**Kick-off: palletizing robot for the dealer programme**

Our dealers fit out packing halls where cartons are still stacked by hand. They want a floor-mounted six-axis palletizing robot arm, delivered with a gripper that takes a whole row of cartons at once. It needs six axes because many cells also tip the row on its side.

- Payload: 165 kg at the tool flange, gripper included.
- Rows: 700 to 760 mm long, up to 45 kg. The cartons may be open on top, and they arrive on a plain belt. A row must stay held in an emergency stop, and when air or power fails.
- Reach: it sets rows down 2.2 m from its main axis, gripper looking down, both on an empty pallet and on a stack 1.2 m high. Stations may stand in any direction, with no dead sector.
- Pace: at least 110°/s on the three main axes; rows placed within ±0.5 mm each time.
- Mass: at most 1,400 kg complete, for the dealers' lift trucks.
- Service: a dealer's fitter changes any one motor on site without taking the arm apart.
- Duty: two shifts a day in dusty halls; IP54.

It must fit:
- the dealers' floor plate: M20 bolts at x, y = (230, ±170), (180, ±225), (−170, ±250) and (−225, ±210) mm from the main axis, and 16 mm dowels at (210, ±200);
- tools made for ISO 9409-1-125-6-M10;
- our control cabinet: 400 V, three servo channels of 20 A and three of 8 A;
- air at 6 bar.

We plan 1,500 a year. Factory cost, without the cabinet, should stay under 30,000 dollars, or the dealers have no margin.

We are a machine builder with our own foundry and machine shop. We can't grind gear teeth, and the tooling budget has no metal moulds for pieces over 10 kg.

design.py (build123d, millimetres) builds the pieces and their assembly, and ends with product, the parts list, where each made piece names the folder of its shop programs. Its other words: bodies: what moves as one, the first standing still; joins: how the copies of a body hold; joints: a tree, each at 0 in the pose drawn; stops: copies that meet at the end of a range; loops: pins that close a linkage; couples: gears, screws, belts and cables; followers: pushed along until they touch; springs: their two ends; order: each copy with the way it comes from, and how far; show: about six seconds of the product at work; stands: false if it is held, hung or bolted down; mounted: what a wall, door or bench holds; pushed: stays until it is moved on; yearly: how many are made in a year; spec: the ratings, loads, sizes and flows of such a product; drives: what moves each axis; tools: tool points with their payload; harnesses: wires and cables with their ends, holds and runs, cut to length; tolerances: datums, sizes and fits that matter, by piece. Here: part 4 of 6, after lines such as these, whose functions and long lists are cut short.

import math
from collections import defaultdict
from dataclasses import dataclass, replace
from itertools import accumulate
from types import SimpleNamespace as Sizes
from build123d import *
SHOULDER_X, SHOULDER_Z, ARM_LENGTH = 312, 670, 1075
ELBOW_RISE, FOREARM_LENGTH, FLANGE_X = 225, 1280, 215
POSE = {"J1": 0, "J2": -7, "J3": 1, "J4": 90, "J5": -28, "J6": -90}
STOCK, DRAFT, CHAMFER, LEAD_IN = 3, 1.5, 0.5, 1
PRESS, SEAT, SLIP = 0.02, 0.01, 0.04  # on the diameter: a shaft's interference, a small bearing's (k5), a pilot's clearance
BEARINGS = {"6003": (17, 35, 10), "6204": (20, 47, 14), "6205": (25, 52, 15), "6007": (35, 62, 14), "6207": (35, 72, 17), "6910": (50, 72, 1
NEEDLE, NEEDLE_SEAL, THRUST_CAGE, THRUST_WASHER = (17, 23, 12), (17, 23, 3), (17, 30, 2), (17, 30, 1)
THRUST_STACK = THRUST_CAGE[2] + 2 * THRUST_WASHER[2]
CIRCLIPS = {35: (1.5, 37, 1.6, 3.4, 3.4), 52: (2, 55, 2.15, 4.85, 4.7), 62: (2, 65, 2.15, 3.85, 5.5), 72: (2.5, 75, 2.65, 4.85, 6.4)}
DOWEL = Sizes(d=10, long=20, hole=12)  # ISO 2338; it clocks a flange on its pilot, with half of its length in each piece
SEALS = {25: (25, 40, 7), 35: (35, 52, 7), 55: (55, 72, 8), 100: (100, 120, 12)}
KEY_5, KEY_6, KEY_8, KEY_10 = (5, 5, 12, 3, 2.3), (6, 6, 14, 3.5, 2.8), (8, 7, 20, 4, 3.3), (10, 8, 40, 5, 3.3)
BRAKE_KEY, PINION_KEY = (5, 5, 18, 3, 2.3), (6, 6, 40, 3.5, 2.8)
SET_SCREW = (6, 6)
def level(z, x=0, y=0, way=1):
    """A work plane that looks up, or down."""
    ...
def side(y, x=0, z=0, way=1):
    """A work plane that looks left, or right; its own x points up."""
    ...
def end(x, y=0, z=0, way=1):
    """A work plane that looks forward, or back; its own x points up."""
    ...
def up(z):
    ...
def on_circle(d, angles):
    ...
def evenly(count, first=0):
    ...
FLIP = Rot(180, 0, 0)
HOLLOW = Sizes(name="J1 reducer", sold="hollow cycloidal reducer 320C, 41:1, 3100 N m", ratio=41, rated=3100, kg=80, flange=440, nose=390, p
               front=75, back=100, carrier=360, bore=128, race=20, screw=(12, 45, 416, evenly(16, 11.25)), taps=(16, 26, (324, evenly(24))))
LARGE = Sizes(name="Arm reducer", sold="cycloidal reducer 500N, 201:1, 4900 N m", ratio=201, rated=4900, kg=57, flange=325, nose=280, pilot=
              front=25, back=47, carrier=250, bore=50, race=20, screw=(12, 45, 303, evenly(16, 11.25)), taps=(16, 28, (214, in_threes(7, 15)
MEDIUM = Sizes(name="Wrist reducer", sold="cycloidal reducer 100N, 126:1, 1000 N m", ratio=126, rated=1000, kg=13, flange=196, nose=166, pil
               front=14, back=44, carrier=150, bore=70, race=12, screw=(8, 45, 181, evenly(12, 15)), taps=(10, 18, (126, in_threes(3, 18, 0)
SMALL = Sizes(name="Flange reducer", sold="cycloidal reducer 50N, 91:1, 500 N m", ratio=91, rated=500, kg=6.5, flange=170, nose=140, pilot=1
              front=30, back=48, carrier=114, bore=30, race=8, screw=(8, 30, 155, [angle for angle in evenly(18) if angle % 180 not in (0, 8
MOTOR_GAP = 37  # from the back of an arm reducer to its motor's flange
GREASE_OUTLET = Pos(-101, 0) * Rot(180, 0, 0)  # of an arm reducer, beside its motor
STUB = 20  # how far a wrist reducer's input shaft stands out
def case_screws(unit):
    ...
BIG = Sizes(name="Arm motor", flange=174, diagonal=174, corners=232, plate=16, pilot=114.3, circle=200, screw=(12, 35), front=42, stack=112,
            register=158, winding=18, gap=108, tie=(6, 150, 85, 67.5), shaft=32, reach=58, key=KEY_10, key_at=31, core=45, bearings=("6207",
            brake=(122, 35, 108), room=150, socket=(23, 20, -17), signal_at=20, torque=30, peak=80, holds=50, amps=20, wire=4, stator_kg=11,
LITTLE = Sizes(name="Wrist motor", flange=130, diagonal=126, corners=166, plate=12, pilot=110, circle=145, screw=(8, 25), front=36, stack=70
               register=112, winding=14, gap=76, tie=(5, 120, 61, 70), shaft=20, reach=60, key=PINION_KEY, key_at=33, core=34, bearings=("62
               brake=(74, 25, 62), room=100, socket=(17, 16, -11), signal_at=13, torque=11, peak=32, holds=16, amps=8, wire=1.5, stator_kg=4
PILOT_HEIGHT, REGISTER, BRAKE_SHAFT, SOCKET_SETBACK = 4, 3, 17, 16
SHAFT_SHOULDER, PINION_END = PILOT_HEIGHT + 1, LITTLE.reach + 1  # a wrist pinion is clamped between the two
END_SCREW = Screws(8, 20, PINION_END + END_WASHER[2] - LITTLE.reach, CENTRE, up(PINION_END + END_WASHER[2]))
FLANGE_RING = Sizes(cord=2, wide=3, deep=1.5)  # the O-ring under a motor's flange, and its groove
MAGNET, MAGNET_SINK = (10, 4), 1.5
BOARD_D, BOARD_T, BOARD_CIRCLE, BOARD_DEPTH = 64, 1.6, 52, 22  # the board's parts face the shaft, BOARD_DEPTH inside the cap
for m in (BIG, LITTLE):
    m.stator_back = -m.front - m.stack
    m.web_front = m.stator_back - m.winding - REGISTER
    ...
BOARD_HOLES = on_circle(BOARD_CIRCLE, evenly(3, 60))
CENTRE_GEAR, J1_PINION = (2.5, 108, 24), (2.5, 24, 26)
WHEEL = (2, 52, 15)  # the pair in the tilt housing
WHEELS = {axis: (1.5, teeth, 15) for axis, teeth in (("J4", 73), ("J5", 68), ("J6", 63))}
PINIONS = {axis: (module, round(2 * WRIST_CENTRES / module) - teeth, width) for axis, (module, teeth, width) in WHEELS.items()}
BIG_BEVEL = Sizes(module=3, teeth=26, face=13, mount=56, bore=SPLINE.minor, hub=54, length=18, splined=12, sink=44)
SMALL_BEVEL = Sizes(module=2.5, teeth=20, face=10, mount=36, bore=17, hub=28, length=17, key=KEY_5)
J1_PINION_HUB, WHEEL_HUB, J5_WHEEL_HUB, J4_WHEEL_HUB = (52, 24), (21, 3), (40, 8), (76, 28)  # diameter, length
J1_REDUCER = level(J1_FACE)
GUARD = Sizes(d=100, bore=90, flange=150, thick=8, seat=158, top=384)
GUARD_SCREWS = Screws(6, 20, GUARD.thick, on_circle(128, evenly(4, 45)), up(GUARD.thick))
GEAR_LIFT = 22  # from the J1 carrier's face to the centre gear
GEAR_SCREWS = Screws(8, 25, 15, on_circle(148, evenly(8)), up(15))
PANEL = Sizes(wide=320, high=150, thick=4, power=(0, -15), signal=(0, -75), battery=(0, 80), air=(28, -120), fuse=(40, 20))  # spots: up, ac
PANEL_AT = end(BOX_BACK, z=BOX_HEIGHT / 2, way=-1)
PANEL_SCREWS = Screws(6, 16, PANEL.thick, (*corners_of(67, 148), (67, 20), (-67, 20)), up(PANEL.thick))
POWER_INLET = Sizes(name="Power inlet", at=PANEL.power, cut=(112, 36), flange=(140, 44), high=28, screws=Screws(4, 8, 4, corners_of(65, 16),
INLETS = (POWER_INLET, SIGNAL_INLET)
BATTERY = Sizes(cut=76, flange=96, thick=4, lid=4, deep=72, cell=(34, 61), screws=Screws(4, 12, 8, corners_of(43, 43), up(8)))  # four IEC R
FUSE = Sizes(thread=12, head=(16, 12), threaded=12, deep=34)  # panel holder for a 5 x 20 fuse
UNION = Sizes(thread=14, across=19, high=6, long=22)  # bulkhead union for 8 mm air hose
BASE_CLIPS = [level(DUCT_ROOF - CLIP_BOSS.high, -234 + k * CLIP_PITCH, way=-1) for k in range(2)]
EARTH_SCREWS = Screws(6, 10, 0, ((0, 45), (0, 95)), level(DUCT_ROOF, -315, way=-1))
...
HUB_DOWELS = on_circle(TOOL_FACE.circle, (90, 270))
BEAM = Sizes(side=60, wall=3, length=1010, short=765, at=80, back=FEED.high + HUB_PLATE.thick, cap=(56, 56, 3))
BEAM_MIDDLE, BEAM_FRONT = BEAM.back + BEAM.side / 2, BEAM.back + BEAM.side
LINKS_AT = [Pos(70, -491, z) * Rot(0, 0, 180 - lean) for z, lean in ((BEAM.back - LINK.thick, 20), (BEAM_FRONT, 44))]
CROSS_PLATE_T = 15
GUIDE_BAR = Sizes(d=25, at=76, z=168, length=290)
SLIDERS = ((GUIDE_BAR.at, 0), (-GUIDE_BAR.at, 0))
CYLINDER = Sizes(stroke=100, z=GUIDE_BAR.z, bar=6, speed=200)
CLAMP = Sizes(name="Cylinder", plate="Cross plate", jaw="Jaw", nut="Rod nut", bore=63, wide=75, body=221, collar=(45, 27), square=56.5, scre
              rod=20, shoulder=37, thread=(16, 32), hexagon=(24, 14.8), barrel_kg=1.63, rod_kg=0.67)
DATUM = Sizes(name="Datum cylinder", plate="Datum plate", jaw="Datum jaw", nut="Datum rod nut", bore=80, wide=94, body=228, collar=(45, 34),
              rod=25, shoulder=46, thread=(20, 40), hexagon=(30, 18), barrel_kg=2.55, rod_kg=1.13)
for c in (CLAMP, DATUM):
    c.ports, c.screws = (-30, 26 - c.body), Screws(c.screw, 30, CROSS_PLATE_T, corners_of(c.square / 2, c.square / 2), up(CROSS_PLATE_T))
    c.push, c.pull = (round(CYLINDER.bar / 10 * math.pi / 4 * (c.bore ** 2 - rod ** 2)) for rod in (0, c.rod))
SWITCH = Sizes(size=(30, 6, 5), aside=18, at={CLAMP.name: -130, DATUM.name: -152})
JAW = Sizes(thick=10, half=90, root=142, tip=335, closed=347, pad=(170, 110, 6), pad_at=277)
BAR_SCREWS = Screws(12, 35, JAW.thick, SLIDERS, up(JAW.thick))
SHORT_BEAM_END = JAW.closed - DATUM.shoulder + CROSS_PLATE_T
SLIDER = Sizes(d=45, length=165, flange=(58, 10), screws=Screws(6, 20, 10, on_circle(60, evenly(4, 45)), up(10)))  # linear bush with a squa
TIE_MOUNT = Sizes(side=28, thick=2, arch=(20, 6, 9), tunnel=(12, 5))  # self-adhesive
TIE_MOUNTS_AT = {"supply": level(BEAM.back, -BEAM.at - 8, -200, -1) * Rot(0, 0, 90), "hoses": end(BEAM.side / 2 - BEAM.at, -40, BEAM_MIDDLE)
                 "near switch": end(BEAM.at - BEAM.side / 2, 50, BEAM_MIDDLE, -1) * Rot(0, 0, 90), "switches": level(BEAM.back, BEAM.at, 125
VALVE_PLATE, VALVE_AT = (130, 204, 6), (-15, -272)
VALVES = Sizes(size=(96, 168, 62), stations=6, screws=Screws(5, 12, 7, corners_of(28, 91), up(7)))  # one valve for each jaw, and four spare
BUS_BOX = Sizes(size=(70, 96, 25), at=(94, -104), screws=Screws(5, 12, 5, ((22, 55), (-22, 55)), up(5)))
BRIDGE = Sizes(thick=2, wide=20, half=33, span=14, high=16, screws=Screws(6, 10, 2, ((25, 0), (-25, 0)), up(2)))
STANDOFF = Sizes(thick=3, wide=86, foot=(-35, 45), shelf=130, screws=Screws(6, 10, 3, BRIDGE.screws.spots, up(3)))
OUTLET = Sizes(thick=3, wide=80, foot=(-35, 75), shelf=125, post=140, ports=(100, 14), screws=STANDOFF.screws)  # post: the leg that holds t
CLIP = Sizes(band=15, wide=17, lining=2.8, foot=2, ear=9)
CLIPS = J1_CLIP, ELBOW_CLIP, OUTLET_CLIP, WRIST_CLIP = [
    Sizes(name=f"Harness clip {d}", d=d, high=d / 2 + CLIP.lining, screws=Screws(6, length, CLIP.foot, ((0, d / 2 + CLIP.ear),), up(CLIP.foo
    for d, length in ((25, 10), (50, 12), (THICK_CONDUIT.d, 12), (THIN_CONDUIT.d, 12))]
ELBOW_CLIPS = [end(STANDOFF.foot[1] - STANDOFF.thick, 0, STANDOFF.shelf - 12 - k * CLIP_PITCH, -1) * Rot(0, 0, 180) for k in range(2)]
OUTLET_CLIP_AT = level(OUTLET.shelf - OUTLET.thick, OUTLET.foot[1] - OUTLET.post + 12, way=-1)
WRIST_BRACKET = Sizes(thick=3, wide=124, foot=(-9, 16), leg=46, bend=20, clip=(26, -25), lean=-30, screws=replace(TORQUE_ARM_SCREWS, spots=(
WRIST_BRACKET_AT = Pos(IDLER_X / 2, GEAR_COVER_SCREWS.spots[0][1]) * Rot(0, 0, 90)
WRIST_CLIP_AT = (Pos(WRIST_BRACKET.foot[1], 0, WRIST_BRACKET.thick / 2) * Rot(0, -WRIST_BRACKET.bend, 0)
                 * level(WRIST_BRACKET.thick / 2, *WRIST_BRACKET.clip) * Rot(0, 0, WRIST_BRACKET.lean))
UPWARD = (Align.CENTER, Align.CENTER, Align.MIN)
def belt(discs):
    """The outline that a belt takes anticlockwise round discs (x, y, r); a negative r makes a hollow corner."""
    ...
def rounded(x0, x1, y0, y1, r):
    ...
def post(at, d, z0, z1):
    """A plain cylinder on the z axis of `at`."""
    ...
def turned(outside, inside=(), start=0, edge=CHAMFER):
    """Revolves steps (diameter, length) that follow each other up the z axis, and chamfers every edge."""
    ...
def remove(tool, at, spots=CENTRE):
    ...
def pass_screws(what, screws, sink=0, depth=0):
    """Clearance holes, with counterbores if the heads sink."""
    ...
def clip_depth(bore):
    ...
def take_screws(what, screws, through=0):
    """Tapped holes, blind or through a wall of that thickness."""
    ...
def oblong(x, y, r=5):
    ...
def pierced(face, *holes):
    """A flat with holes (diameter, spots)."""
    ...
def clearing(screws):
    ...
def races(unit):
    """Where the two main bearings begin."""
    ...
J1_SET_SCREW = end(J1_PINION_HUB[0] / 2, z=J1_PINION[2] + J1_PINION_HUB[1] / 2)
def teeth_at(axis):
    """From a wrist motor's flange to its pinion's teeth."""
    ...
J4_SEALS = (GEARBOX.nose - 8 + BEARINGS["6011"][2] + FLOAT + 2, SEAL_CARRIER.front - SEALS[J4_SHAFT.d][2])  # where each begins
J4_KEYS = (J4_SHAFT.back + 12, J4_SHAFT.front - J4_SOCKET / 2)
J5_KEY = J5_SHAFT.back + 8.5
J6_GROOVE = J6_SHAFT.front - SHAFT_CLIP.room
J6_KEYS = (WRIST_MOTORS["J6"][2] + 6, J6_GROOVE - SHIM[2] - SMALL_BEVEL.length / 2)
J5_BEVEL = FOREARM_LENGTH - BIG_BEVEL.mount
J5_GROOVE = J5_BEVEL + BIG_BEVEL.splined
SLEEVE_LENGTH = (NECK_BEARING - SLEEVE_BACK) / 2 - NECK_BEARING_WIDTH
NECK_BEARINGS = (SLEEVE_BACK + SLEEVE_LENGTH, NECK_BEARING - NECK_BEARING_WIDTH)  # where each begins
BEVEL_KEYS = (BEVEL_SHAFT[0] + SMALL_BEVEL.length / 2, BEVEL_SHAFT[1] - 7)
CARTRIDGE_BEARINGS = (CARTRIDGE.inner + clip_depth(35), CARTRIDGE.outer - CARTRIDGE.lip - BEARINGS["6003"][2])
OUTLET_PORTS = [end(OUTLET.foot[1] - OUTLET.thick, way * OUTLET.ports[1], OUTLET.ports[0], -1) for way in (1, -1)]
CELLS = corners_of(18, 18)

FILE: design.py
def make_cylinder_barrel(c):
    _, slot, deep = SWITCH.size
    with BuildPart() as part:
        extrude(oblong(c.wide, c.wide, 7), c.body, dir=(0, 0, -1))
        add(post(Pos(), c.collar[0], 0, c.collar[1]))
        add([post(Pos(), c.rod + 0.1, -40, c.collar[1]), post(Pos(), c.bore + 0.1, -40 - CYLINDER.stroke - 26, -40)], mode=Mode.SUBTRACT)
        remove(post(Pos(), c.screws.d, -18, 0), Pos(), c.screws.spots)
        with Locations([(way * SWITCH.aside, c.wide / 2, -c.body / 2) for way in (1, -1)]):
            Box(slot, 2 * deep, c.body - 60, mode=Mode.SUBTRACT)
        add([post(side(c.wide / 2 - 1, z=z), PORT[0] + 2, 0, PORT[0] + 2) for z in c.ports])
    return part.part


def make_cylinder_rod(c):
    with BuildPart() as part:
        turned([(c.bore, 26), (c.rod, 40 + CYLINDER.stroke + c.shoulder), c.thread], start=-40 - CYLINDER.stroke - 26)
    return part.part


def make_switch():
    with BuildPart() as part:
        Box(*SWITCH.size, align=UPWARD)
    return part.part


def make_slider():
    flange, thick = SLIDER.flange
    with BuildPart() as part:
        extrude(pierced(oblong(flange, flange, 6), clearing(SLIDER.screws)), thick, dir=(0, 0, 1))
        add(post(Pos(), SLIDER.d, thick - SLIDER.length, 0))
        Hole((GUIDE_BAR.d + SLIP) / 2)
    return part.part


def make_tie_mount():
    """The bundle runs along x."""
    with BuildPart() as part:
        extrude(oblong(TIE_MOUNT.side, TIE_MOUNT.side, 3), TIE_MOUNT.thick, dir=(0, 0, 1))
        Box(*TIE_MOUNT.arch, align=UPWARD)
        with Locations((0, 0, TIE_MOUNT.thick)):
            Box(TIE_MOUNT.tunnel[0], TIE_MOUNT.side, TIE_MOUNT.tunnel[1], align=UPWARD, mode=Mode.SUBTRACT)
    return part.part


def make_clip(clip):
    ring, reach = end(0, z=clip.high), clip.screws.spots[0][1] + CLIP.band / 2
    with BuildPart() as part:
        extrude(pierced(belt(rounded(-CLIP.band / 2, CLIP.band / 2, -CLIP.foot, reach, 4)), clearing(clip.screws)), CLIP.foot, dir=(0, 0, 1))
        add(post(ring, 2 * clip.high, -CLIP.wide / 2, CLIP.wide / 2))
        add(post(ring, clip.d, -CLIP.wide, CLIP.wide), mode=Mode.SUBTRACT)
    return part.part


def make_conduit_holder():
    """It stands on z = 0, and the conduit runs along x."""
    h = HOLDER
    with BuildPart() as part:
        extrude(pierced(oblong(*h.foot, 6), clearing(h.screws)), h.screws.grip, dir=(0, 0, 1))
        Box(h.wide - 4, 12, h.high, align=UPWARD)
        add(post(end(0, z=h.high), h.ring, -h.wide / 2, h.wide / 2))
        with Locations(up(h.high)):
            Box(*h.lugs, align=UPWARD)
            Box(h.wide, h.slit, h.lugs[2], align=UPWARD, mode=Mode.SUBTRACT)
        add(post(end(0, z=h.high), h.bore, -h.wide, h.wide), mode=Mode.SUBTRACT)
        pass_screws("Clamp screw", RING_SCREW)
        take_screws("Clamp screw", RING_SCREW, h.lugs[1] - RING_SCREW.grip)
    return part.part


def make_cuff():
    length = sum(long for _, long in CUFF.steps)
    with BuildPart() as part:
        turned(CUFF.steps, [(THICK_CONDUIT.d, CUFF.socket), (THIN_CONDUIT.d, length - CUFF.socket)], edge=2)
    return part.part


# ================================================================ the links in their pose
WORLD = Rot(0, 0, 180)
TURRET = WORLD * Rot(0, 0, POSE["J1"])
ARM = TURRET * Pos(SHOULDER_X, 0, SHOULDER_Z) * Rot(0, POSE["J2"], 0)
ELBOW = ARM * up(ARM_LENGTH) * Rot(0, -POSE["J3"], 0)
WRIST = ELBOW * Pos(FOREARM_LENGTH, 0, ELBOW_RISE) * Rot(POSE["J4"], 0, 0)
TILT = WRIST * Rot(0, POSE["J5"], 0)
ROLL = TILT * Rot(POSE["J6"], 0, 0)
TOOL = ROLL * end(FLANGE_X)
SHAFTS = ELBOW * J4_LINE


def point(frame, *xyz):
    return [round(v, 3) for v in (frame * Pos(*xyz) if xyz else frame).position]


def heading(frame, x=0, y=0, z=1):
    return [round(v, 6) for v in ((frame * Pos(x, y, z)).position - frame.position).normalized()]


PIVOT, ROD_EYE = Vector(point(TURRET, TRUNNION_X, BALANCER_Y, TRUNNION_Z)), Vector(point(ARM, -PIN_RADIUS, BALANCER_Y, 0))
BALANCER = Plane(PIVOT, Vector(heading(TURRET, 0, 1, 0)).cross(ROD_EYE - PIVOT), ROD_EYE - PIVOT).location
EYE_Z = (ROD_EYE - PIVOT).length


def meshed(gear, teeth, mate, mate_teeth):
    """The place `gear`, turned about its axis until its teeth lie in the gaps of its mate."""
    def bearing_of(other, seen_from):
        x, y, _ = (seen_from.inverse() * other).position
        return math.degrees(math.atan2(y, x))

    sense = -1 if Vector(heading(gear)).dot(Vector(heading(mate))) < -0.5 else 1
    return gear * Rot(0, 0, bearing_of(mate, gear) + (180 + sense * bearing_of(gear, mate) * mate_teeth) / teeth)


# ================================================================ where each copy stands, what holds it, and when it goes in
PLACES, BODIES, JOINS, ORDER = defaultdict(list), {"base": []}, [], []
MOTORS = {}


def put(piece, body, place, *held):
    """Stands one copy on a body and gives its name; `held` is the kind of join, and the copies that it is joined to."""
    PLACES[piece].append(place)
    name = f"{piece}-{len(PLACES[piece])}"
    BODIES.setdefault(body, []).append(name)
    JOINS.extend([name, other, held[0]] for other in held[1:])
    return name


def start(*copies):
    return {"put": list(copies)}


def slide(copies, frame, travel):
    """The copies come down the z axis of the frame, or up it if the travel is negative."""
    return {"put": [copies] if isinstance(copies, str) else list(copies), "from": heading(frame, z=travel), "travel": abs(travel)}


def lead(copies, frame, *moves):
    """The copies come by several straight moves, listed from their place outward."""
    return {"put": [copies] if isinstance(copies, str) else copies,
            "path": [[round(v, 3) for v in (frame * Pos(stop)).position - frame.position] for stop in accumulate(map(Vector, moves))]}


def fit(piece, body, place, travel, *held):
    return slide(put(piece, body, place, *held), place, travel)


def aside(name, *steps):
    ORDER.append({"group": name, "steps": list(steps)})
    return "@" + name


def then(*steps):
    ORDER.extend(steps)


def screw(screws, frame, body):
    seat = frame * screws.seat
    return slide([put(f"Screw M{screws.d}x{screws.length}", body, seat * Pos(spot)) for spot in screws.spots], seat, screws.length + 2)


def screw_sideways(screws, frame, body):
    """Screws that are brought in from outside their circle, one by one."""
    seat = frame * screws.seat
    return [lead(put(f"Screw M{screws.d}x{screws.length}", body, seat * Pos(spot)), seat, (0, 0, screws.length + 1), Vector(spot).normalized() * 60) for spot in screws.spots]


def circlip(bore, mouth, body):
    """It goes into the bore that begins at z = 0 of `mouth`."""
    return fit(f"Circlip {bore}", body, mouth * up(clip_depth(bore) - CIRCLIPS[bore][0]), -25)


def key(size, d, z, shaft, frame, body, way=()):
    """`way`: its moves from the seat outward, where it can't come straight."""
    name = put("Key {}x{}x{}".format(*size), body, frame * Pos(d / 2 - size[3], 0, z), "press", shaft)
    return lead(name, frame, *way) if way else slide(name, frame * end(0), 15)


def set_screw(size, d, hub, at, body, travel=10):
    """It bears on the key of a shaft; `at` is the mouth of its hole in a hub of that diameter."""
    return fit("Set screw", body, at * up((d - hub) / 2 + size[1] - size[3] + SET_SCREW[1]), travel)


def thrust_stack(z):
    """A needle cage between its two hardened washers, on the J6 shaft: each copy, and where it begins."""
    layers = (("Thrust washer", 0), ("Thrust bearing", THRUST_WASHER[2]), ("Thrust washer", THRUST_STACK - THRUST_WASHER[2]))
    return [(put(name, "J6 shaft", SHAFTS * up(z + rise)), z + rise) for name, rise in layers]


def bearing(size, place, travel, housing, shaft):
    """housing and shaft: the body of each ring, and the copy that it is pressed to; a ring that slides in its seat has none."""
    return slide([put(f"Bearing {size} {ring} ring", body, place, "press", *seat) for ring, (body, *seat) in (("outer", housing), ("inner", shaft))], place, travel)


def reducer(unit, at, output_at, input_piece, input_at, case, carrier, shaft):
    """Its parts, on the bodies of the case, the carrier and the input; the input comes last."""
    return [put(f"{unit.name} case", case, at), put(f"{unit.name} carrier", carrier, output_at), put(f"{unit.name} O-ring", case, at),
            *(put(f"{unit.name} main bearing", case, at * up(z)) for z in races(unit)), put(input_piece, shaft, input_at)]


def servo(axis, m, at, body, spin, pinion=None):
    """A servo motor is built aside, with its pinion, and screwed on. `spin` is the place of its rotor."""
    rotor, (front, rear) = f"{axis} rotor", m.bearings
    part = lambda name, *more: put(f"{m.name} {name}", *more)
    shield, shaft, stator, tail = part("front shield", body, at), part("shaft", rotor, spin), part("stator", body, at), part("rear shield", body, at)
    core = part("rotor", rotor, spin, "press", shaft)
    rear_at = at * up(m.web_front - BEARINGS[rear][2])
    running = aside(rotor, start(shaft), slide(core, at, m.tail + m.front - 5), bearing(rear, rear_at, m.tail - m.web_front - 5, (body,), (rotor, shaft)),
                    key(BRAKE_KEY, BRAKE_SHAFT, m.brake_key, shaft, spin, rotor),
                    slide(put("Encoder magnet", rotor, spin * up(m.tail + MAGNET_SINK - MAGNET[1]), "glue", shaft), at, -10))
    cap_at, board_at = at * up(m.back) * FLIP, at * up(m.back - BOARD_DEPTH - BOARD_T)
    cap, board = part("cap", body, cap_at), put("Encoder board", body, board_at)
    encoder = aside(f"{axis} encoder", start(cap), slide(board, at, 30),
                    slide([put("Board screw", body, board_at * Pos(*spot, BOARD_T)) for spot in BOARD_HOLES], at, 35))
    brake = [part("brake", body, at * up(m.web_back) * FLIP), part("brake disc", rotor, spin * up(m.web_back) * FLIP), part("brake hub", rotor, spin * up(m.web_back) * FLIP, "press", shaft)]
    sockets = [part("power socket", body, at * m.sockets[0]), put("Signal socket", body, at * m.sockets[1])]
    shaft_d, outside, width = BEARINGS[front]
    # While the shaft is pressed in, a sleeve backs the front bearing's inner ring through the seal's opening.
    steps = [start(shield), bearing(front, at * up(m.bearing_front - width), -m.front, (body, shield), (rotor, shaft)), circlip(outside, at * up(m.boss), body),
             slide(running, at, -m.reach - m.front - 10), slide(stator, at, m.tail), fit(f"Wave washer {rear}", body, rear_at * FLIP, m.web_front - m.tail),
             slide(tail, at, m.tail - m.stator_back - 5), screw(m.ties, at, body),
             slide(brake, at, m.tail - m.web_back - 5), screw(m.brake_screws, at, body), fit("Shaft circlip", rotor, spin * up(m.web_back - m.hub) * FLIP, m.web_back - m.tail),
             slide(sockets, at * m.sockets[0], 15), slide(encoder, at, -45), screw(m.cap_screws, at, body),
             fit(f"Shaft seal {shaft_d}", body, at * up(PILOT_HEIGHT - SEALS[shaft_d][2]), m.reach + 10, "press", shield), key(m.key, m.shaft, m.key_at, shaft, spin, rotor),
             fit(f"{m.name} O-ring", body, at * up(FLANGE_RING.cord / 2 - FLANGE_RING.deep), m.reach + 10)]
    gear = None
    if pinion:
        gear = put(pinion[0], rotor, pinion[1])
        steps.append(slide(gear, at, m.reach))
    if pinion and m is BIG:
        steps.append(set_screw(m.key, m.shaft, J1_PINION_HUB[0], pinion[1] * J1_SET_SCREW, rotor))
    elif pinion:
        steps += [fit("End washer", rotor, spin * up(PINION_END), 15), screw(END_SCREW, spin, rotor)]
    then(slide(aside(f"{axis} motor", *steps), at, -m.reach - 10), screw(m.mount, at, body))
    MOTORS[axis] = Sizes(m=m, at=at, spin=spin, body=body, stator=stator, core=core, brake=brake[0], power=sockets[0], signal=sockets[1], board=board, board_at=board_at, pinion=gear)


def stop(at, body):
    return fit("Stop", body, at, 10), screw(STOP.screw, at, body)


def dowel(at, body, copy):
    """It is pressed into the copy, whose face is z = 0 of `at`."""
    return fit("Dowel pin", body, at * up(-DOWEL.long / 2), 15, "press", copy)


def grease_ports(frame, body, inlet=None, outlet=None):
    return [fit(name, body, frame * at, 12) for name, at in (("Grease nipple", inlet), ("Grease plug", outlet)) if at is not None]


def cable_bridge(at, body):
    return fit("Cable bridge", body, at, 10), screw(BRIDGE.screws, at, body)


def cable_clip(clip, at, body):
    return fit(clip.name, body, at, 10), screw(clip.screws, at, body)


def air_union(at, body, thick):
    return fit("Air union", body, at, UNION.long + 5), fit("Union nut", body, at * up(-thick) * FLIP, UNION.long)


def pivot_pin(name, pin, at, body):
    return fit(name, body, at, pin.length + 5), screw(pin.screws, at, body)


# ---- base and J1
guard_at, j1, panel_at = WORLD * level(GUARD.seat), WORLD * J1_REDUCER, WORLD * PANEL_AT
on_panel = lambda spot: panel_at * Pos(*spot, PANEL.thick)
j1_unit = reducer(HOLLOW, j1, TURRET * J1_REDUCER, "J1 reducer input", j1, "base", "turret", "centre gear")
centre_gear_at, earthing = j1 * up(GEAR_LIFT), screw(EARTH_SCREWS, WORLD, "base")

then(start(put("Base", "base", WORLD)), earthing, fit("Guard tube", "base", guard_at, 60), screw(GUARD_SCREWS, guard_at, "base"),
     slide(j1_unit, j1, 220), screw(case_screws(HOLLOW), j1, "base"), fit("Centre gear", "centre gear", centre_gear_at, 70), screw(GEAR_SCREWS, centre_gear_at, "centre gear"))
tumbler_at = WORLD * STOP_PIN_AT * up(TUMBLER.play) * Rot(0, 0, -TUMBLER.swing)
then(fit("Swing stop", "swing stop", tumbler_at, 30), fit("Stop pin", "base", WORLD * STOP_PIN_AT, 60), screw(STOP_PIN.screw, WORLD * STOP_PIN_AT, "base"),
     fit("Drain plug", "base", WORLD * BASE_DRAIN, 12))
turret = put("Turret", "turret", TURRET)
then(slide(aside("turret", start(turret), fit("Shaft seal 100", "turret", TURRET * level(GEAR_ROOM_TOP + SEALS[GUARD.d][2] + 2, way=-1), 80, "press", turret)), TURRET, 120),
     screw(TURRET_SCREWS, TURRET * J1_REDUCER, "turret"),
     *grease_ports(TURRET, "turret", *TURRET_GREASE), *(step for at in TURRET_BRIDGES for step in cable_bridge(TURRET * at, "turret")))
reach = SHAFT_SHOULDER + J1_PINION[2] + J1_PINION_HUB[1]
pinion_at = meshed(TURRET * J1_MOTOR * up(reach) * FLIP, J1_PINION[1], centre_gear_at, CENTRE_GEAR[1])
servo("J1", BIG, TURRET * J1_MOTOR, "turret", pinion_at * FLIP * up(-reach), ("J1 pinion", pinion_at))

# ---- J2 and the lower arm
j2, j2_motor = TURRET * J2_REDUCER, TURRET * J2_MOTOR
j2_unit = reducer(LARGE, j2, ARM * ARM_FOOT.at, "Arm reducer input", j2_motor * up(LARGE.length + MOTOR_GAP), "turret", "lower arm", "J2 rotor")
then(slide(j2_unit, j2, 140), screw(case_screws(LARGE), j2, "turret"), *(step for at in stops_on(J2_LUGS) for step in stop(TURRET * at, "turret")))
arm = aside("lower arm", start(put("Lower arm", "lower arm", ARM)), *(fit("Grease nipple", "lower arm", ARM * boss.at * Pos(BOSS_PLUG, 0, boss.dome - 1), 12) for boss in (ARM_FOOT, ARM_HEAD)))
then(lead(arm, ARM, (0, 45, 0), (300, 0, 300)), screw(ARM_FOOT.screws, ARM * ARM_FOOT.at, "lower arm"))
servo("J2", BIG, j2_motor, "turret", j2_motor)
then(fit("Grease plug", "turret", j2_motor * GREASE_OUTLET, 12))

# ---- balancer; it is shut in a press, and two jack screws hold its piston until the rod's pin is in
shell, piston, cover = put("Balancer shell", "balancer", BALANCER), put("Piston", "balancer rod", BALANCER), put("Balancer cover", "balancer", BALANCER)
eye = BALANCER * up(EYE_Z)
plunger = aside("piston", start(piston), fit("Guide bush", "balancer rod", BALANCER * up(PISTON_BACK), -25, "press", piston),
                fit("Balancer rod", "balancer rod", BALANCER, 20), screw(ROD_SCREWS, BALANCER, "balancer rod"))
lid = aside("balancer cover", start(cover), fit("Rod bush", "balancer", BALANCER * up(SHELL.front + COVER_T) * FLIP, -50, "press", cover))
balancer = aside("balancer", start(shell), *(fit("Trunnion bush", "balancer", BALANCER * side(way * (SHELL.boss - TRUNNION_BUSH[2]), way=way), 25, "press", shell) for way in (1, -1)),
                 fit("Guide rod", "balancer", BALANCER, 20), screw(GUIDE_SCREW, BALANCER, "balancer"), slide(plunger, BALANCER, 450),
                 *(fit(name, "balancer", BALANCER * up(spring.top) * FLIP, -460) for name, spring in SPRINGS.items()), slide(lid, BALANCER, 70), screw(COVER_SCREWS, BALANCER, "balancer"),
                 slide([put("Rod end", "balancer rod", eye), put("Rod end ball", "lower arm", eye * side(0))], BALANCER, ROD.tapped + 5))
then(slide(balancer, BALANCER, -150), *(step for at in TRUNNIONS for step in pivot_pin("Trunnion pin", TRUNNION_PIN, TURRET * at, "turret")),
     slide([put("Pin sleeve", "lower arm", ARM * side(BALANCER_Y + way * ROD_END.wide / 2, -PIN_RADIUS, way=way)) for way in (1, -1)], ARM, 110),
     *pivot_pin("Rod pin", ROD_PIN, ARM * ROD_PIN_AT, "lower arm"))

# ---- elbow and J3
j3, j3_motor = ELBOW * J3_REDUCER, ELBOW * J3_MOTOR
housing = put("Elbow housing", "elbow", ELBOW)
j3_unit = reducer(LARGE, j3, ARM * ARM_HEAD.at, "Arm reducer input", j3_motor * up(LARGE.length + MOTOR_GAP), "elbow", "lower arm", "J3 rotor")
elbow = aside("elbow", start(housing), slide(j3_unit, j3, 140), screw(case_screws(LARGE), j3, "elbow"), *(step for at in stops_on(J3_LUGS) for step in stop(ELBOW * at, "elbow")),
              *grease_ports(ELBOW, "elbow", *ELBOW_GREASE), fit("Drain plug", "elbow", ELBOW * ELBOW_DRAIN, 12), dowel(SHAFTS * FOREARM_DOWEL, "elbow", housing))
standoff_at, outlet_at = ELBOW * STANDOFF_AT, ELBOW * OUTLET_AT
then(slide(elbow, j3, -60), screw(ARM_HEAD.screws, ARM * ARM_HEAD.at, "lower arm"), fit("Harness bracket", "elbow", standoff_at, 10), screw(STANDOFF.screws, standoff_at, "elbow"),
     fit("Outlet bracket", "elbow", outlet_at, 10), screw(OUTLET.screws, outlet_at, "elbow"),
     fit("Signal socket", "elbow", outlet_at * OUTLET_PORTS[0], 15), fit("Socket nut", "elbow", outlet_at * OUTLET_PORTS[0] * up(-OUTLET.thick) * FLIP, 15),
     *air_union(outlet_at * OUTLET_PORTS[1], "elbow", OUTLET.thick))
bus_outlet = f"Signal socket-{len(PLACES['Signal socket'])}"
servo("J3", BIG, j3_motor, "elbow", j3_motor)
then(fit("Grease plug", "elbow", j3_motor * GREASE_OUTLET, 12))

# ---- the forearm is built on a bench: each seal and bearing is pressed in from an open end, and each shaft goes in through the one before
shaft4, shaft5, shaft6 = (put(f"{axis} shaft", f"{axis} shaft", SHAFTS) for axis in WRIST_MOTORS)
forearm, neck, end5 = put("Forearm", "elbow", SHAFTS), put("Wrist body", "wrist", WRIST), put("J5 shaft end", "J5 shaft", SHAFTS)
wheel_at, carrier_at = SHAFTS * up(WRIST_MOTORS["J4"][2]), SHAFTS * up(SEAL_CARRIER.front - SEAL_CARRIER.thick)
wheels = {"J4": put("J4 wheel", "J4 shaft", wheel_at, "press", shaft4), "J5": put("J5 wheel", "J5 shaft", SHAFTS * up(WRIST_MOTORS["J5"][2]), "press", shaft5),
          "J6": put("J6 wheel", "J6 shaft", SHAFTS * up(WRIST_MOTORS["J6"][2] + WHEELS["J6"][2]) * FLIP, "press", shaft6)}
forearm_rear, overall, seal_width = GEARBOX.nose - 8, FOREARM_LENGTH - J6_SHAFT.back, SEALS[J4_SHAFT.d][2]
seal_carrier = put("Seal carrier", "elbow", carrier_at, "press", forearm)
front_seal = aside("seal carrier", start(seal_carrier), fit("Shaft seal 55", "elbow", carrier_at * up(SEAL_CARRIER.thick - seal_width), 15, "press", seal_carrier))
needle_stack = (("Needle seal", 0), ("Needle bearing", NEEDLE_SEAL[2]), ("Needle seal", NEEDLE_SEAL[2] + NEEDLE[2]))
stub = aside("J5 shaft end", start(end5), *(fit(piece, "J5 shaft", SHAFTS * up(FRONT_NEEDLE - NEEDLE_SEAL[2] + rise), 20, "press", end5) for piece, rise in needle_stack[:2]))
middle = aside("J5 shaft", start(shaft5), *(fit(piece, "J5 shaft", SHAFTS * floor * up(rise), NEEDLE_WAY[1] + 25, "press", shaft5) for floor in DEEP_NEEDLES for piece, rise in needle_stack),
               fit("Spline muff", "J5 shaft", SHAFTS * up(MUFF.back), MUFF_REACH + 5, "press", shaft5, end5), slide(stub, SHAFTS, MUFF_REACH + 5))
inner = aside("J6 shaft", start(shaft6), key(KEY_5, J6_SHAFT.d, J6_KEYS[0], shaft6, SHAFTS, "J6 shaft"), slide(wheels["J6"], SHAFTS, -35),
              bearing("6003", SHAFTS * up(J6_SHAFT.back), -15, ("elbow",), ("J6 shaft", shaft6)), *(slide(copy, SHAFTS, overall) for copy, _ in thrust_stack(J5_SHAFT.back - THRUST_STACK)))
j4, j4_output = SHAFTS * up(J4_FACE), WRIST * J4_REDUCER
j4_unit = reducer(MEDIUM, j4, j4_output, "J4 reducer input", j4, "elbow", "wrist", "J4 shaft")
adapter = put("Wrist adapter", "wrist", j4_output)
pinned_adapter = aside("wrist adapter", start(adapter), dowel(j4_output * NECK_DOWEL, "wrist", adapter))
bench = aside("forearm", start(forearm), fit("Shaft seal 55", "elbow", SHAFTS * up(J4_SEALS[0] + seal_width) * FLIP, 35, "press", forearm),
              slide(shaft4, SHAFTS, overall), bearing("6011", SHAFTS * up(forearm_rear), -80, ("elbow",), ("J4 shaft", shaft4)), slide(front_seal, SHAFTS, 80),
              *(key(KEY_8, J4_SHAFT.d, z, shaft4, SHAFTS, "J4 shaft", way) for z, way in zip(J4_KEYS, ((), ((15, 0, 0), (0, 0, 40))))), slide(wheels["J4"], SHAFTS, -30),
              bearing("6007", wheel_at * up(clip_depth(62)), -25, ("J4 shaft", wheels["J4"]), ("J5 shaft", shaft5)), circlip(62, wheel_at, "J4 shaft"), slide(middle, SHAFTS, overall),
              key(KEY_6, J5_SHAFT.d, J5_KEY, shaft5, SHAFTS, "J5 shaft"), slide(wheels["J5"], SHAFTS, -30),
              slide(j4_unit, j4, 290), screw(case_screws(MEDIUM), j4, "elbow"), slide(pinned_adapter, j4_output, 220), screw(ADAPTER.screws, j4_output, "wrist"),
              *(step for x in NECK_BEARINGS for step in (fit("Bearing sleeve", "wrist", WRIST * end(x - SLEEVE_LENGTH), 170), bearing("6007", WRIST * end(x), 140, ("wrist", neck), ("J5 shaft", end5)))),
              fit("J5 spacer", "J5 shaft", WRIST * end(NECK_BEARING), 80),
              slide(inner, SHAFTS, -overall),
              *grease_ports(j4_output, "wrist", J4_INLET), *(fit("Grease plug", "elbow", SHAFTS * at, 12) for at in (J4_OUTLET, DRAIN_AT)))
then(slide(bench, SHAFTS, 140), *screw_sideways(FOREARM_SCREWS, SHAFTS, "elbow"),
     *(step for at in HOLDERS_AT for step in (fit("Conduit holder", "elbow", SHAFTS * at, 10), screw(HOLDER.screws, SHAFTS * at, "elbow"))))
cuff_at = SHAFTS * HOLDERS_AT[-1] * end(-HOLDER.wide / 2, z=HOLDER.high)
then(fit("Conduit cuff", "elbow", cuff_at, 30, "clamp", f"Conduit holder-{len(HOLDERS_AT)}"), *(screw(RING_SCREW, SHAFTS * at, "elbow") for at in HOLDERS_AT))
for axis, name in zip(WRIST_MOTORS, ("J4 pinion", "Wrist pinion", "J6 pinion")):
    motor_at = ELBOW * WRIST_MOTORS_AT[axis]
    pinion_at = meshed(motor_at * up(teeth_at(axis)), PINIONS[axis][1], SHAFTS * up(WRIST_MOTORS[axis][2]), WHEELS[axis][1])
    servo(axis, LITTLE, motor_at, "elbow", pinion_at * up(-teeth_at(axis)), (name, pinion_at))

# ---- wrist; the two driving bevels come in through the J5 reducer's opening
wrist = aside("wrist body", start(neck), *(fit("Stop pad", "wrist", WRIST * at, 15, "glue", neck) for at in PADS_AT), *grease_ports(WRIST, "wrist", outlet=J5_OUTLET))
then(slide(wrist, j4, 200), *screw_sideways(NECK_SCREWS, j4_output, "wrist"))
over_the_end = lambda copy, z: lead(copy, WRIST, (J6_SHAFT.front - z + 1, 0, 0), (0, 140, 0))
small_z = FOREARM_LENGTH - SMALL_BEVEL.mount
bevels = {"J5": put("Large bevel", "J5 shaft", SHAFTS * up(J5_BEVEL)), "J6": put("Small bevel", "J6 shaft", SHAFTS * up(small_z))}
then(over_the_end(bevels["J5"], J5_BEVEL), over_the_end(put("Shaft circlip 32", "J5 shaft", SHAFTS * up(J5_GROOVE)), J5_GROOVE),
     *(over_the_end(*layer) for layer in thrust_stack(J5_END.front)), key(KEY_5, J6_SHAFT.d, J6_KEYS[1], shaft6, SHAFTS, "J6 shaft", ((5, 0, 0), (0, 0, 15), (140, 0, 0))),
     over_the_end(bevels["J6"], small_z), over_the_end(put("Shim", "J6 shaft", SHAFTS * up(J6_GROOVE - SHIM[2])), J6_GROOVE - SHIM[2]),
     over_the_end(put("Shaft circlip", "J6 shaft", SHAFTS * up(J6_GROOVE)), J6_GROOVE))


def cartridge(name, at, body, spin):
    """A bevel shaft in its two bearings. `spin` is the shaft's place."""
    sleeve, shaft = put("Bearing cartridge", body, at), put("Bevel shaft", name, spin)
    bevels[name] = put("Small bevel", name, spin * up(SMALL_BEVEL.mount) * FLIP, "press", shaft)
    running = aside(f"{name} in its bearings", start(shaft), *(bearing("6003", at * up(z), travel, (body,), (name, shaft)) for z, travel in zip(CARTRIDGE_BEARINGS, (-35, 35))),
                    key(KEY_5, SMALL_BEVEL.bore, BEVEL_KEYS[1], shaft, spin, name))
    unit = aside(name, start(sleeve), slide(running, at, -80), circlip(35, at * up(CARTRIDGE.inner), body), fit("Bevel spacer", name, spin * up(SMALL_BEVEL.mount), -25),
                 key(KEY_5, SMALL_BEVEL.bore, BEVEL_KEYS[0], shaft, spin, name), slide(bevels[name], at, -20))
    then(slide(unit, at, 105), screw(CARTRIDGE_SCREWS, at, body))
    return sleeve


def bevel_reducer(axis, unit, at, output_at, name, gear, mate_at, case, carrier):
    """A wrist reducer goes in with the bevel gear on its input."""
    body, back = f"{axis} input", -unit.length - STUB + gear.length
    bevel_at = meshed(at * up(back) * FLIP, gear.teeth, mate_at, gear.teeth)
    spin = bevel_at * FLIP * up(-back)
    parts = reducer(unit, at, output_at, f"{axis} reducer input", spin, case, carrier, body)
    if gear is BIG_BEVEL:
        bevels[body] = put(name, body, bevel_at)
        steps = [slide(bevels[body], at, -25), fit("Shaft circlip 32", body, bevel_at * up(gear.splined), 15)]
    else:
        bevels[body] = put(name, body, bevel_at, "press", parts[-1])
        steps = [key(gear.key, gear.bore, back - gear.length / 2, parts[-1], spin, body), slide(bevels[body], at, -25)]
    group = aside(f"{axis} reducer", start(*parts), *steps)
    then(slide(group, at, 75), screw(case_screws(unit), at, case))
    return parts


cross_at, idler_at = WRIST * side(0, way=-1), TILT * side(0, IDLER_X, way=-1)
bevel_back = up(SMALL_BEVEL.mount) * FLIP
cross_spin = meshed(cross_at * bevel_back, SMALL_BEVEL.teeth, SHAFTS * up(small_z), SMALL_BEVEL.teeth) * bevel_back.inverse()
idler_spin = meshed(idler_at, WHEEL[1], cross_spin, WHEEL[1])
trunnion = cartridge("cross shaft", cross_at, "wrist", cross_spin)
j5_output, j6_output = TILT * J5_REDUCER, ROLL * J6_REDUCER
j5_unit = bevel_reducer("J5", MEDIUM, WRIST * J5_REDUCER, j5_output, "Large bevel", BIG_BEVEL, SHAFTS * up(J5_BEVEL), "wrist", "tilt")
tilt = put("Tilt housing", "tilt", TILT)
sealed = aside("tilt housing", start(tilt), fit("Shaft seal 55", "tilt", TILT * side(-CHEEK_Y[0] - STOCK, way=-1), 50, "press", tilt))
then(slide(sealed, cross_at, 260), bearing("6910", cross_at * up(CARTRIDGE.outer - BEARINGS["6910"][2]), 40, ("tilt",), ("wrist", trunnion)),
     fit("Side plate", "tilt", j5_output, 20), *(fit("Plate dowel", "tilt", j5_output * Pos(*spot, -WRIST_PILOT - PLATE_DOWELS.sunk), 45, "press", tilt) for spot in PLATE_DOWELS.spots),
     screw(SIDE_PLATE.screws, j5_output, "tilt"), screw(PLATE_SCREWS, j5_output, "tilt"),
     *grease_ports(j5_output, "tilt", up(SIDE_PLATE.thick - WRIST_PILOT - 2)), *grease_ports(TILT, "tilt", J6_INLET))
cartridge("idler shaft", idler_at, "tilt", idler_spin)
j6_unit = bevel_reducer("J6", SMALL, TILT * J6_REDUCER, j6_output, "Small bevel", SMALL_BEVEL, idler_spin * bevel_back, "tilt", "tool")
for name, spin in (("cross shaft", cross_spin), ("idler shaft", idler_spin)):
    wheels[name] = put("Small wheel", name, spin * up(WHEEL_BACK) * FLIP)
    then(slide(wheels[name], spin, 25), fit("Wheel washer", name, spin * up(WHEEL_BACK - SMALL_WHEEL.sink[1]), 15), screw(WHEEL_SCREW, spin, name))
cover_at = TILT * COVER_AT * up(GASKET_SQUEEZED)
wrist_bracket_at = cover_at * up(GEAR_COVER_T) * WRIST_BRACKET_AT

then(fit("Cover gasket", "tilt", TILT * COVER_AT, 10), fit("Gear cover", "tilt", cover_at, 10), screw(replace(GEAR_COVER_SCREWS, spots=GEAR_COVER_SCREWS.spots[1:5]), cover_at, "tilt"),
     fit("Wrist bracket", "tilt", wrist_bracket_at, 10), screw(WRIST_BRACKET.screws, wrist_bracket_at, "tilt"),
     *grease_ports(cover_at, "tilt", *(Pos(*spot, GEAR_COVER_T) for spot in COVER_PORTS)),
     fit("Tool flange", "tool", j6_output, 10), screw(TOOL_FACE.screws, j6_output, "tool"), *grease_ports(j6_output, "tool", outlet=J6_OUTLET))


# ---- gripper
def across(half, y):
    """The place of a plate that stands across the beams, y from the flange's axis and looking outward."""
    return half * Plane((0, -y, 0), (1, 0, 0), (0, -1, 0)).location


HALVES, CYLINDERS = {"near jaw": TOOL, "far jaw": TOOL * Rot(0, 0, 180)}, {"near jaw": CLAMP, "far jaw": DATUM}
hub, valves_at = put("Hub plate", "tool", TOOL * up(FEED.high)), TOOL * level(BEAM.back, y=VALVE_AT[1], way=-1)
beams_at = {"Beam": (TOOL * side(0, BEAM.at, BEAM_MIDDLE), BEAM.length), "Short beam": (TOOL * side(SHORT_BEAM_END - BEAM.short / 2, -BEAM.at, BEAM_MIDDLE), BEAM.short)}
beams = [put(name, "tool", at, "weld", hub) for name, (at, _) in beams_at.items()]
cylinders_at = {jaw: across(half, JAW.closed - CYLINDERS[jaw].shoulder) * Pos(0, CYLINDER.z) for jaw, half in HALVES.items()}
barrels_at = {jaw: at * Rot(0, 0, 180) for jaw, at in cylinders_at.items()}
frame = aside("gripper frame", start(hub), slide(beams, TOOL, 20), *(slide(put(CYLINDERS[jaw].plate, "tool", at, "weld", *beams), TOOL, BEAM.side + 20) for jaw, at in cylinders_at.items()),
              *(fit("Beam cap", "tool", at * level(way * length / 2, way=way), 20, "weld", beam) for beam, (at, length) in zip(beams, beams_at.values()) for way in (1, -1)),
              *(fit("Link", "tool", TOOL * at, travel, "weld", *beams) for at, travel in zip(LINKS_AT, (-20, 20))), fit("Valve plate", "tool", valves_at, 20, "weld", *beams))
island_at, bus_box_at = valves_at * Pos(VALVE_AT[0], 0, VALVE_PLATE[2]), TOOL * level(FEED.high, *BUS_BOX.at, -1)
steps = [start(frame), *(fit("Tie mount", "tool", TOOL * at, 10, "glue", beams[at.position.X < 0]) for at in TIE_MOUNTS_AT.values()),
         fit("Valve island", "tool", island_at, 20), screw(VALVES.screws, island_at, "tool")]
cylinders, jaws, switches = {}, {}, {}

for (jaw, half), way in zip(HALVES.items(), (-1, 1)):
    c, at = CYLINDERS[jaw], cylinders_at[jaw]
    jaw_at = at * up(c.shoulder)
    cylinders[jaw], jaws[jaw] = [put(f"{c.name} barrel", "tool", barrels_at[jaw]), put(f"{c.name} rod", jaw, at)], put(c.jaw, jaw, jaw_at)
    switch_at = barrels_at[jaw] * side(c.wide / 2 - SWITCH.size[2], way * SWITCH.aside, SWITCH.at[c.name])
    switches[jaw] = put("Cylinder switch", "tool", switch_at, "clamp", cylinders[jaw][0]), switch_at
    bushes = [at * Pos(*spot, CROSS_PLATE_T) for spot in SLIDERS]
    plate_with_bars = aside(jaw, start(jaws[jaw]), fit("Jaw pad", jaw, jaw_at * Pos(0, JAW.pad_at - CYLINDER.z) * FLIP, 10, "glue", jaws[jaw]),
                            *(fit("Guide bar", jaw, jaw_at * Pos(spot), -10) for spot in SLIDERS), screw(BAR_SCREWS, jaw_at, jaw))
    steps += [lead(cylinders[jaw], at, (0, 0, -90), (0, 120, 0)), screw(c.screws, at, "tool"),
              *(step for bush in bushes for step in (fit("Linear bush", "tool", bush, SLIDER.length), screw(SLIDER.screws, bush, "tool"))),
              slide(plate_with_bars, at, GUIDE_BAR.length + 5), fit(c.nut, jaw, jaw_at * up(JAW.thick), 35), slide(switches[jaw][0], switch_at, 10)]
steps += [fit("Bus box", "tool", bus_box_at, 10), screw(BUS_BOX.screws, bus_box_at, "tool")]
stator_at, torque_arm_at = TILT * end(FLANGE_X), cover_at * up(GEAR_COVER_T)
feed_rotor, feed_stator = put("Feed-through rotor", "tool", TOOL), put("Feed-through stator", "tilt", stator_at)
feed_through = aside("feed-through", start(feed_rotor, feed_stator), fit("Diamond pin", "tool", TOOL * DIAMOND_PIN_AT, 15, "press", feed_rotor))
then(slide(feed_through, TOOL, 20), screw(TOOL_SCREWS, TOOL, "tool"), *(dowel(TOOL * Pos(*spot, FEED.high), "tool", feed_rotor) for spot in HUB_DOWELS),
     fit("Torque arm", "tilt", torque_arm_at, 10), screw(TORQUE_ARM_SCREWS, torque_arm_at, "tilt"), screw(LUG_SCREWS, stator_at, "tilt"))
then(slide(aside("gripper", *steps), TOOL, 80), screw(HUB_SCREWS, TOOL, "tool"))

# ---- the clips, the connector panel and the lower arm's cable channel are shut over the harness
j1_clips, elbow_clips = {"base": [WORLD * at for at in BASE_CLIPS], "turret": [TURRET * at for at in TURRET_CLIPS]}, [standoff_at * at for at in ELBOW_CLIPS]
then(*(step for body, clips in j1_clips.items() for at in clips for step in cable_clip(J1_CLIP, at, body)))
outlet_clip_at, wrist_clip_at = outlet_at * OUTLET_CLIP_AT, wrist_bracket_at * WRIST_CLIP_AT
for clip, at, body, bracket in (*((ELBOW_CLIP, at, "elbow", STANDOFF) for at in elbow_clips), (OUTLET_CLIP, outlet_clip_at, "elbow", OUTLET), (WRIST_CLIP, wrist_clip_at, "tilt", WRIST_BRACKET)):
    then(fit(clip.name, body, at, 10), screw(clip.screws, at, body), fit("Nut M6", body, at * Pos(*clip.screws.spots[0], -bracket.thick) * FLIP, 10))
battery_at, panel_earthing = on_panel(PANEL.battery), screw(PANEL_EARTH, panel_at, "base")
panel = aside("connector panel", start(put("Connector panel", "base", panel_at)), panel_earthing,
              *(step for inlet in INLETS for step in (fit(inlet.name, "base", on_panel(inlet.at), 20), screw(inlet.screws, on_panel(inlet.at), "base"))),
              *air_union(on_panel(PANEL.air), "base", PANEL.thick),
              fit("Fuse holder", "base", on_panel(PANEL.fuse), FUSE.deep + 5), fit("Socket nut", "base", panel_at * Pos(PANEL.fuse) * FLIP, FUSE.deep),
              fit("Battery box", "base", battery_at, BATTERY.deep),
              slide([put("Cell", "base", battery_at * Pos(*spot, BATTERY.thick - BATTERY.cell[1])) for spot in CELLS], battery_at, BATTERY.deep),
              fit("Battery lid", "base", battery_at * up(BATTERY.thick), 10), screw(BATTERY.screws, battery_at, "base"))
then(slide(panel, panel_at, BATTERY.deep + 10), screw(PANEL_SCREWS, panel_at, "base"))
then(*(step for at in STRAPS_AT for step in (fit("Cable strap", "lower arm", ARM * at, 10), screw(STRAP_SCREWS, ARM * at, "lower arm"))),
     fit("Channel lid", "lower arm", ARM * LID_AT, 10), screw(LID_SCREWS, ARM * LID_AT, "lower arm"))

# ================================================================ wiring
# All supplies come from the cabinet. Its stop circuit drops two contactors before the servo amplifier, shorts the windings over braking resistors, and cuts the brakes' 24 V.
#   400 V from six amplifier channels, 20 A (55 A peak) to J1-J3 and 8 A (24 A peak) to J4-J6: power inlet, three cores to each motor
#   24 V, 5 A from the amplifier's brake outputs: two cores to each motor
#   5 V, 1 A and six RS-485 inputs of the amplifier: signal inlet, one screened cable to each encoder board, which also reads the thermistor in its motor's winding
#   6 V from four cells in the base, to count turns while the cabinet is off: fuse on the panel, then looped from encoder to encoder
#   earth from the power inlet's leading contact to a screw in the base, from a second screw to the panel, and by a core to each motor and the link that carries it
#   24 V, 2 A and fieldbus from the cabinet's I/O unit: signal inlet, outlet on the elbow, slip rings of the feed-through, bus box, valve island, and the switch on each cylinder
#   air at 6 bar: union in the base, union on the elbow, feed-through, valve island, two cylinders; latching valves and a check valve keep the grip if air or current fails
# The motors' cores have no jacket: fine-stranded and numbered, they slide on each other in the sleeves and bear 1100 degrees of twist a metre; the thin screened cables bear 378.
ENCODER_PINS = ("+5V", "GND", "SD+", "SD-", "VBAT", "GND")
MOTOR_CORES = {"U": "black", "V": "brown", "W": "grey", "PE": "green-yellow", "BRAKE+": "red", "BRAKE-": "blue"}
ENCODER_CORES = {"+5V": "red", "GND": "black", "SD+": "white", "SD-": "green"}
BUS_CORES = {"+24V": "brown", "BUS+": "white", "0V": "blue", "BUS-": "black"}  # M12, A-coded: IEC 61076-2-101
SWITCH_CORES, SWITCH_AMPS = {"+24V": "brown", "0V": "blue", "IN": "black"}, 0.02  # M8, in the order of its contacts 1, 3 and 4: IEC 61076-2-104
SENSOR_PINS = ("TEMP", "GND")
BRAKE_WIRE, BRAKE_AMPS, ENCODER_AMPS, BUS_AMPS, HOSE_D, SUPPLY_D = 0.5, 0.9, 0.1, 0.5, 8, 10
BRAKE_MODULE = 28  # the contacts of the power inlet that come before the brakes'
SOCKET_BACK, SOCKET_MOUTH = -11, 18
MOTOR_LEADS = {BIG.name: {"winding": 115, "brake": 115, "encoder": 95, "thermistor": 155}, LITTLE.name: {"winding": 90, "brake": 80, "encoder": 85, "thermistor": 140}}
ARM_BUNDLE, TABLE_BUNDLE, TURRET_BUNDLE, SMALL_BUNDLE = 26, 13, 10, 7  # from a tie's seat to the middle of its bundle


def terminal(copy, by, at, **more):
    """An end that leaves along the z axis of `at`."""
    row = Vector(heading(at)).cross(Vector(more["exit"])) if "exit" in more else heading(at, 1, 0, 0)
    return {"on": copy, "by": by, "at": point(at), "out": heading(at), "row": [round(v, 6) for v in row], **more}


def contacts(at, spots):
    return {str(pin): point(at, *spot, 0) for pin, spot in enumerate(spots, 1)}


def tie(copy, frame, at, way, **more):
    return {"tie": copy, "at": point(frame, *at), "along": heading(frame, *way), **more}


def clipped(clip, k, at):
    copy = f"{clip.name}-{k}"
    return {"by": copy, "at": point(at, 0, 0, clip.high), "along": heading(at, 1, 0, 0), "after": copy}


def breakout(frame, at, way):
    return {"at": point(frame, *at), "along": heading(frame, *way)}


def through(frame, *spots):
    return [point(frame, *spot) for spot in spots]


def cable(kind, first, last, cores, amps, prefix="", pin=0):
    """Its cores take the contacts after `pin` at the first end, and those from 1 at the last."""
    return {"kind": kind, "from": first, "to": last, "cores": [[prefix + net, str(pin + k), str(k), colour, load] for k, ((net, colour), load) in enumerate(zip(cores.items(), amps), 1)]}


def hose(first, last, colour="black", d=HOSE_D):
    return {"kind": f"{colour} PU hose", "d": d, "from": first, "to": last}


def motor_leads(axis, motor):
    """Inside a motor: winding, earth and brake go to the power socket, the thermistor to the encoder board, and that to the signal socket."""
    m, at = motor.m, motor.at
    power, signal = (at * socket * up(SOCKET_BACK) * FLIP for socket in m.sockets)
    winding = at * level(m.stator_back - m.winding, *m.lead_hole, way=-1)
    brake = at * Rot(0, 0, 2 * math.degrees(math.atan2(m.lead_hole[1], m.lead_hole[0]))) * level(m.web_back - m.brake[1], m.brake[0] / 2 - 8, way=-1)
    power_pins, signal_pins = contacts(power, on_circle(m.socket[1] - 8, evenly(6))), contacts(signal, on_circle(5.5, evenly(6)))
    cores = motor_cores(m, "PTFE")
    serial = [(net, f"AWG28 {colour}", ENCODER_AMPS) for net, colour in zip(ENCODER_PINS, [*ENCODER_CORES.values(), "orange", "blue"])]

    def leads(name, unit, socket, mouth, pins, first, wires, *led_past):
        taken = {str(k): pins[str(k)] for k in range(first, first + len(wires))}
        return {"name": f"{axis} {name} leads", "after": socket, "ends": {name: unit, "socket": terminal(socket, "solder", mouth, pins=taken, fitted_in_place=True)},
                "runs": [[name, MOTOR_LEADS[m.name][name], *led_past, "socket"]],
                "wires": [[net, f"{name}.{k + 1}", f"socket.{k + first}", size, amps] for k, (net, size, amps) in enumerate(wires)]}

    yield leads("winding", terminal(motor.stator, "lead", winding, pins=contacts(winding, on_circle(4.4, evenly(4)))), motor.power, power, power_pins, 1, cores[:4],
                point(at, *m.lead_hole, m.web_back - 6))
    yield leads("brake", terminal(motor.brake, "lead", brake, pitch=2), motor.power, power, power_pins, 5, cores[4:])
    yield leads("encoder", {"board": motor.board, "ref": "J1"}, motor.signal, signal, signal_pins, 1, serial)
    yield {"name": f"{axis} thermistor leads", "after": motor.signal,
           "ends": {"thermistor": terminal(motor.stator, "lead", at * level(m.stator_back - m.winding, *m.sensor_hole, way=-1), pitch=1.5), "board": {"board": motor.board, "ref": "J2"}},
           "runs": [["thermistor", MOTOR_LEADS[m.name]["thermistor"], *through(at, (*m.sensor_hole, m.web_back - 6), (*m.sensor_hole, m.web_back - m.brake[1] - 4)), "board"]],
           "wires": [[net, f"thermistor.{k}", f"board.{k}", "AWG28 PTFE white", 0.001] for k, net in enumerate(SENSOR_PINS, 1)]}


def motor_cores(m, kind):
    """Net, wire and current of the three phases, the earth and the brake's two."""
    loads = [(m.wire, m.amps)] * 3 + [(m.wire, 0)] + [(BRAKE_WIRE, BRAKE_AMPS)] * 2
    return [(net, f"{size} mm2 {kind} {colour}", amps) for (net, colour), (size, amps) in zip(MOTOR_CORES.items(), loads)]


def inward(spot, deep):
    return on_panel(spot) * up(-deep) * FLIP


def earth_wires():
    """Each lug has a screw of its own, on bare metal."""
    lug = lambda copy, seat, *way: {**terminal(copy, "ring M6", seat), "out": heading(WORLD, *way), "row": heading(seat)}
    sources = {"Inlet earth": terminal("Power inlet-1", "screw", inward(PANEL.power, 12) * Pos(POWER_INLET.cut[0] / 2 - 6, 0)),
               "Panel earth": lug(panel_earthing["put"][0], panel_at * PANEL_EARTH.seat, 0, 0, 1)}
    for (name, source), copy, spot, length in zip(sources.items(), earthing["put"], EARTH_SCREWS.spots, (110, 150)):
        yield {"name": name, "after": "@gripper", "ends": {"source": source, "base": lug(copy, WORLD * EARTH_SCREWS.seat * Pos(spot), -1, 0, 0)},
               "runs": [["source", length, "base"]], "wires": [["PE", "source.1", "base.1", "4 mm2 green-yellow"]]}
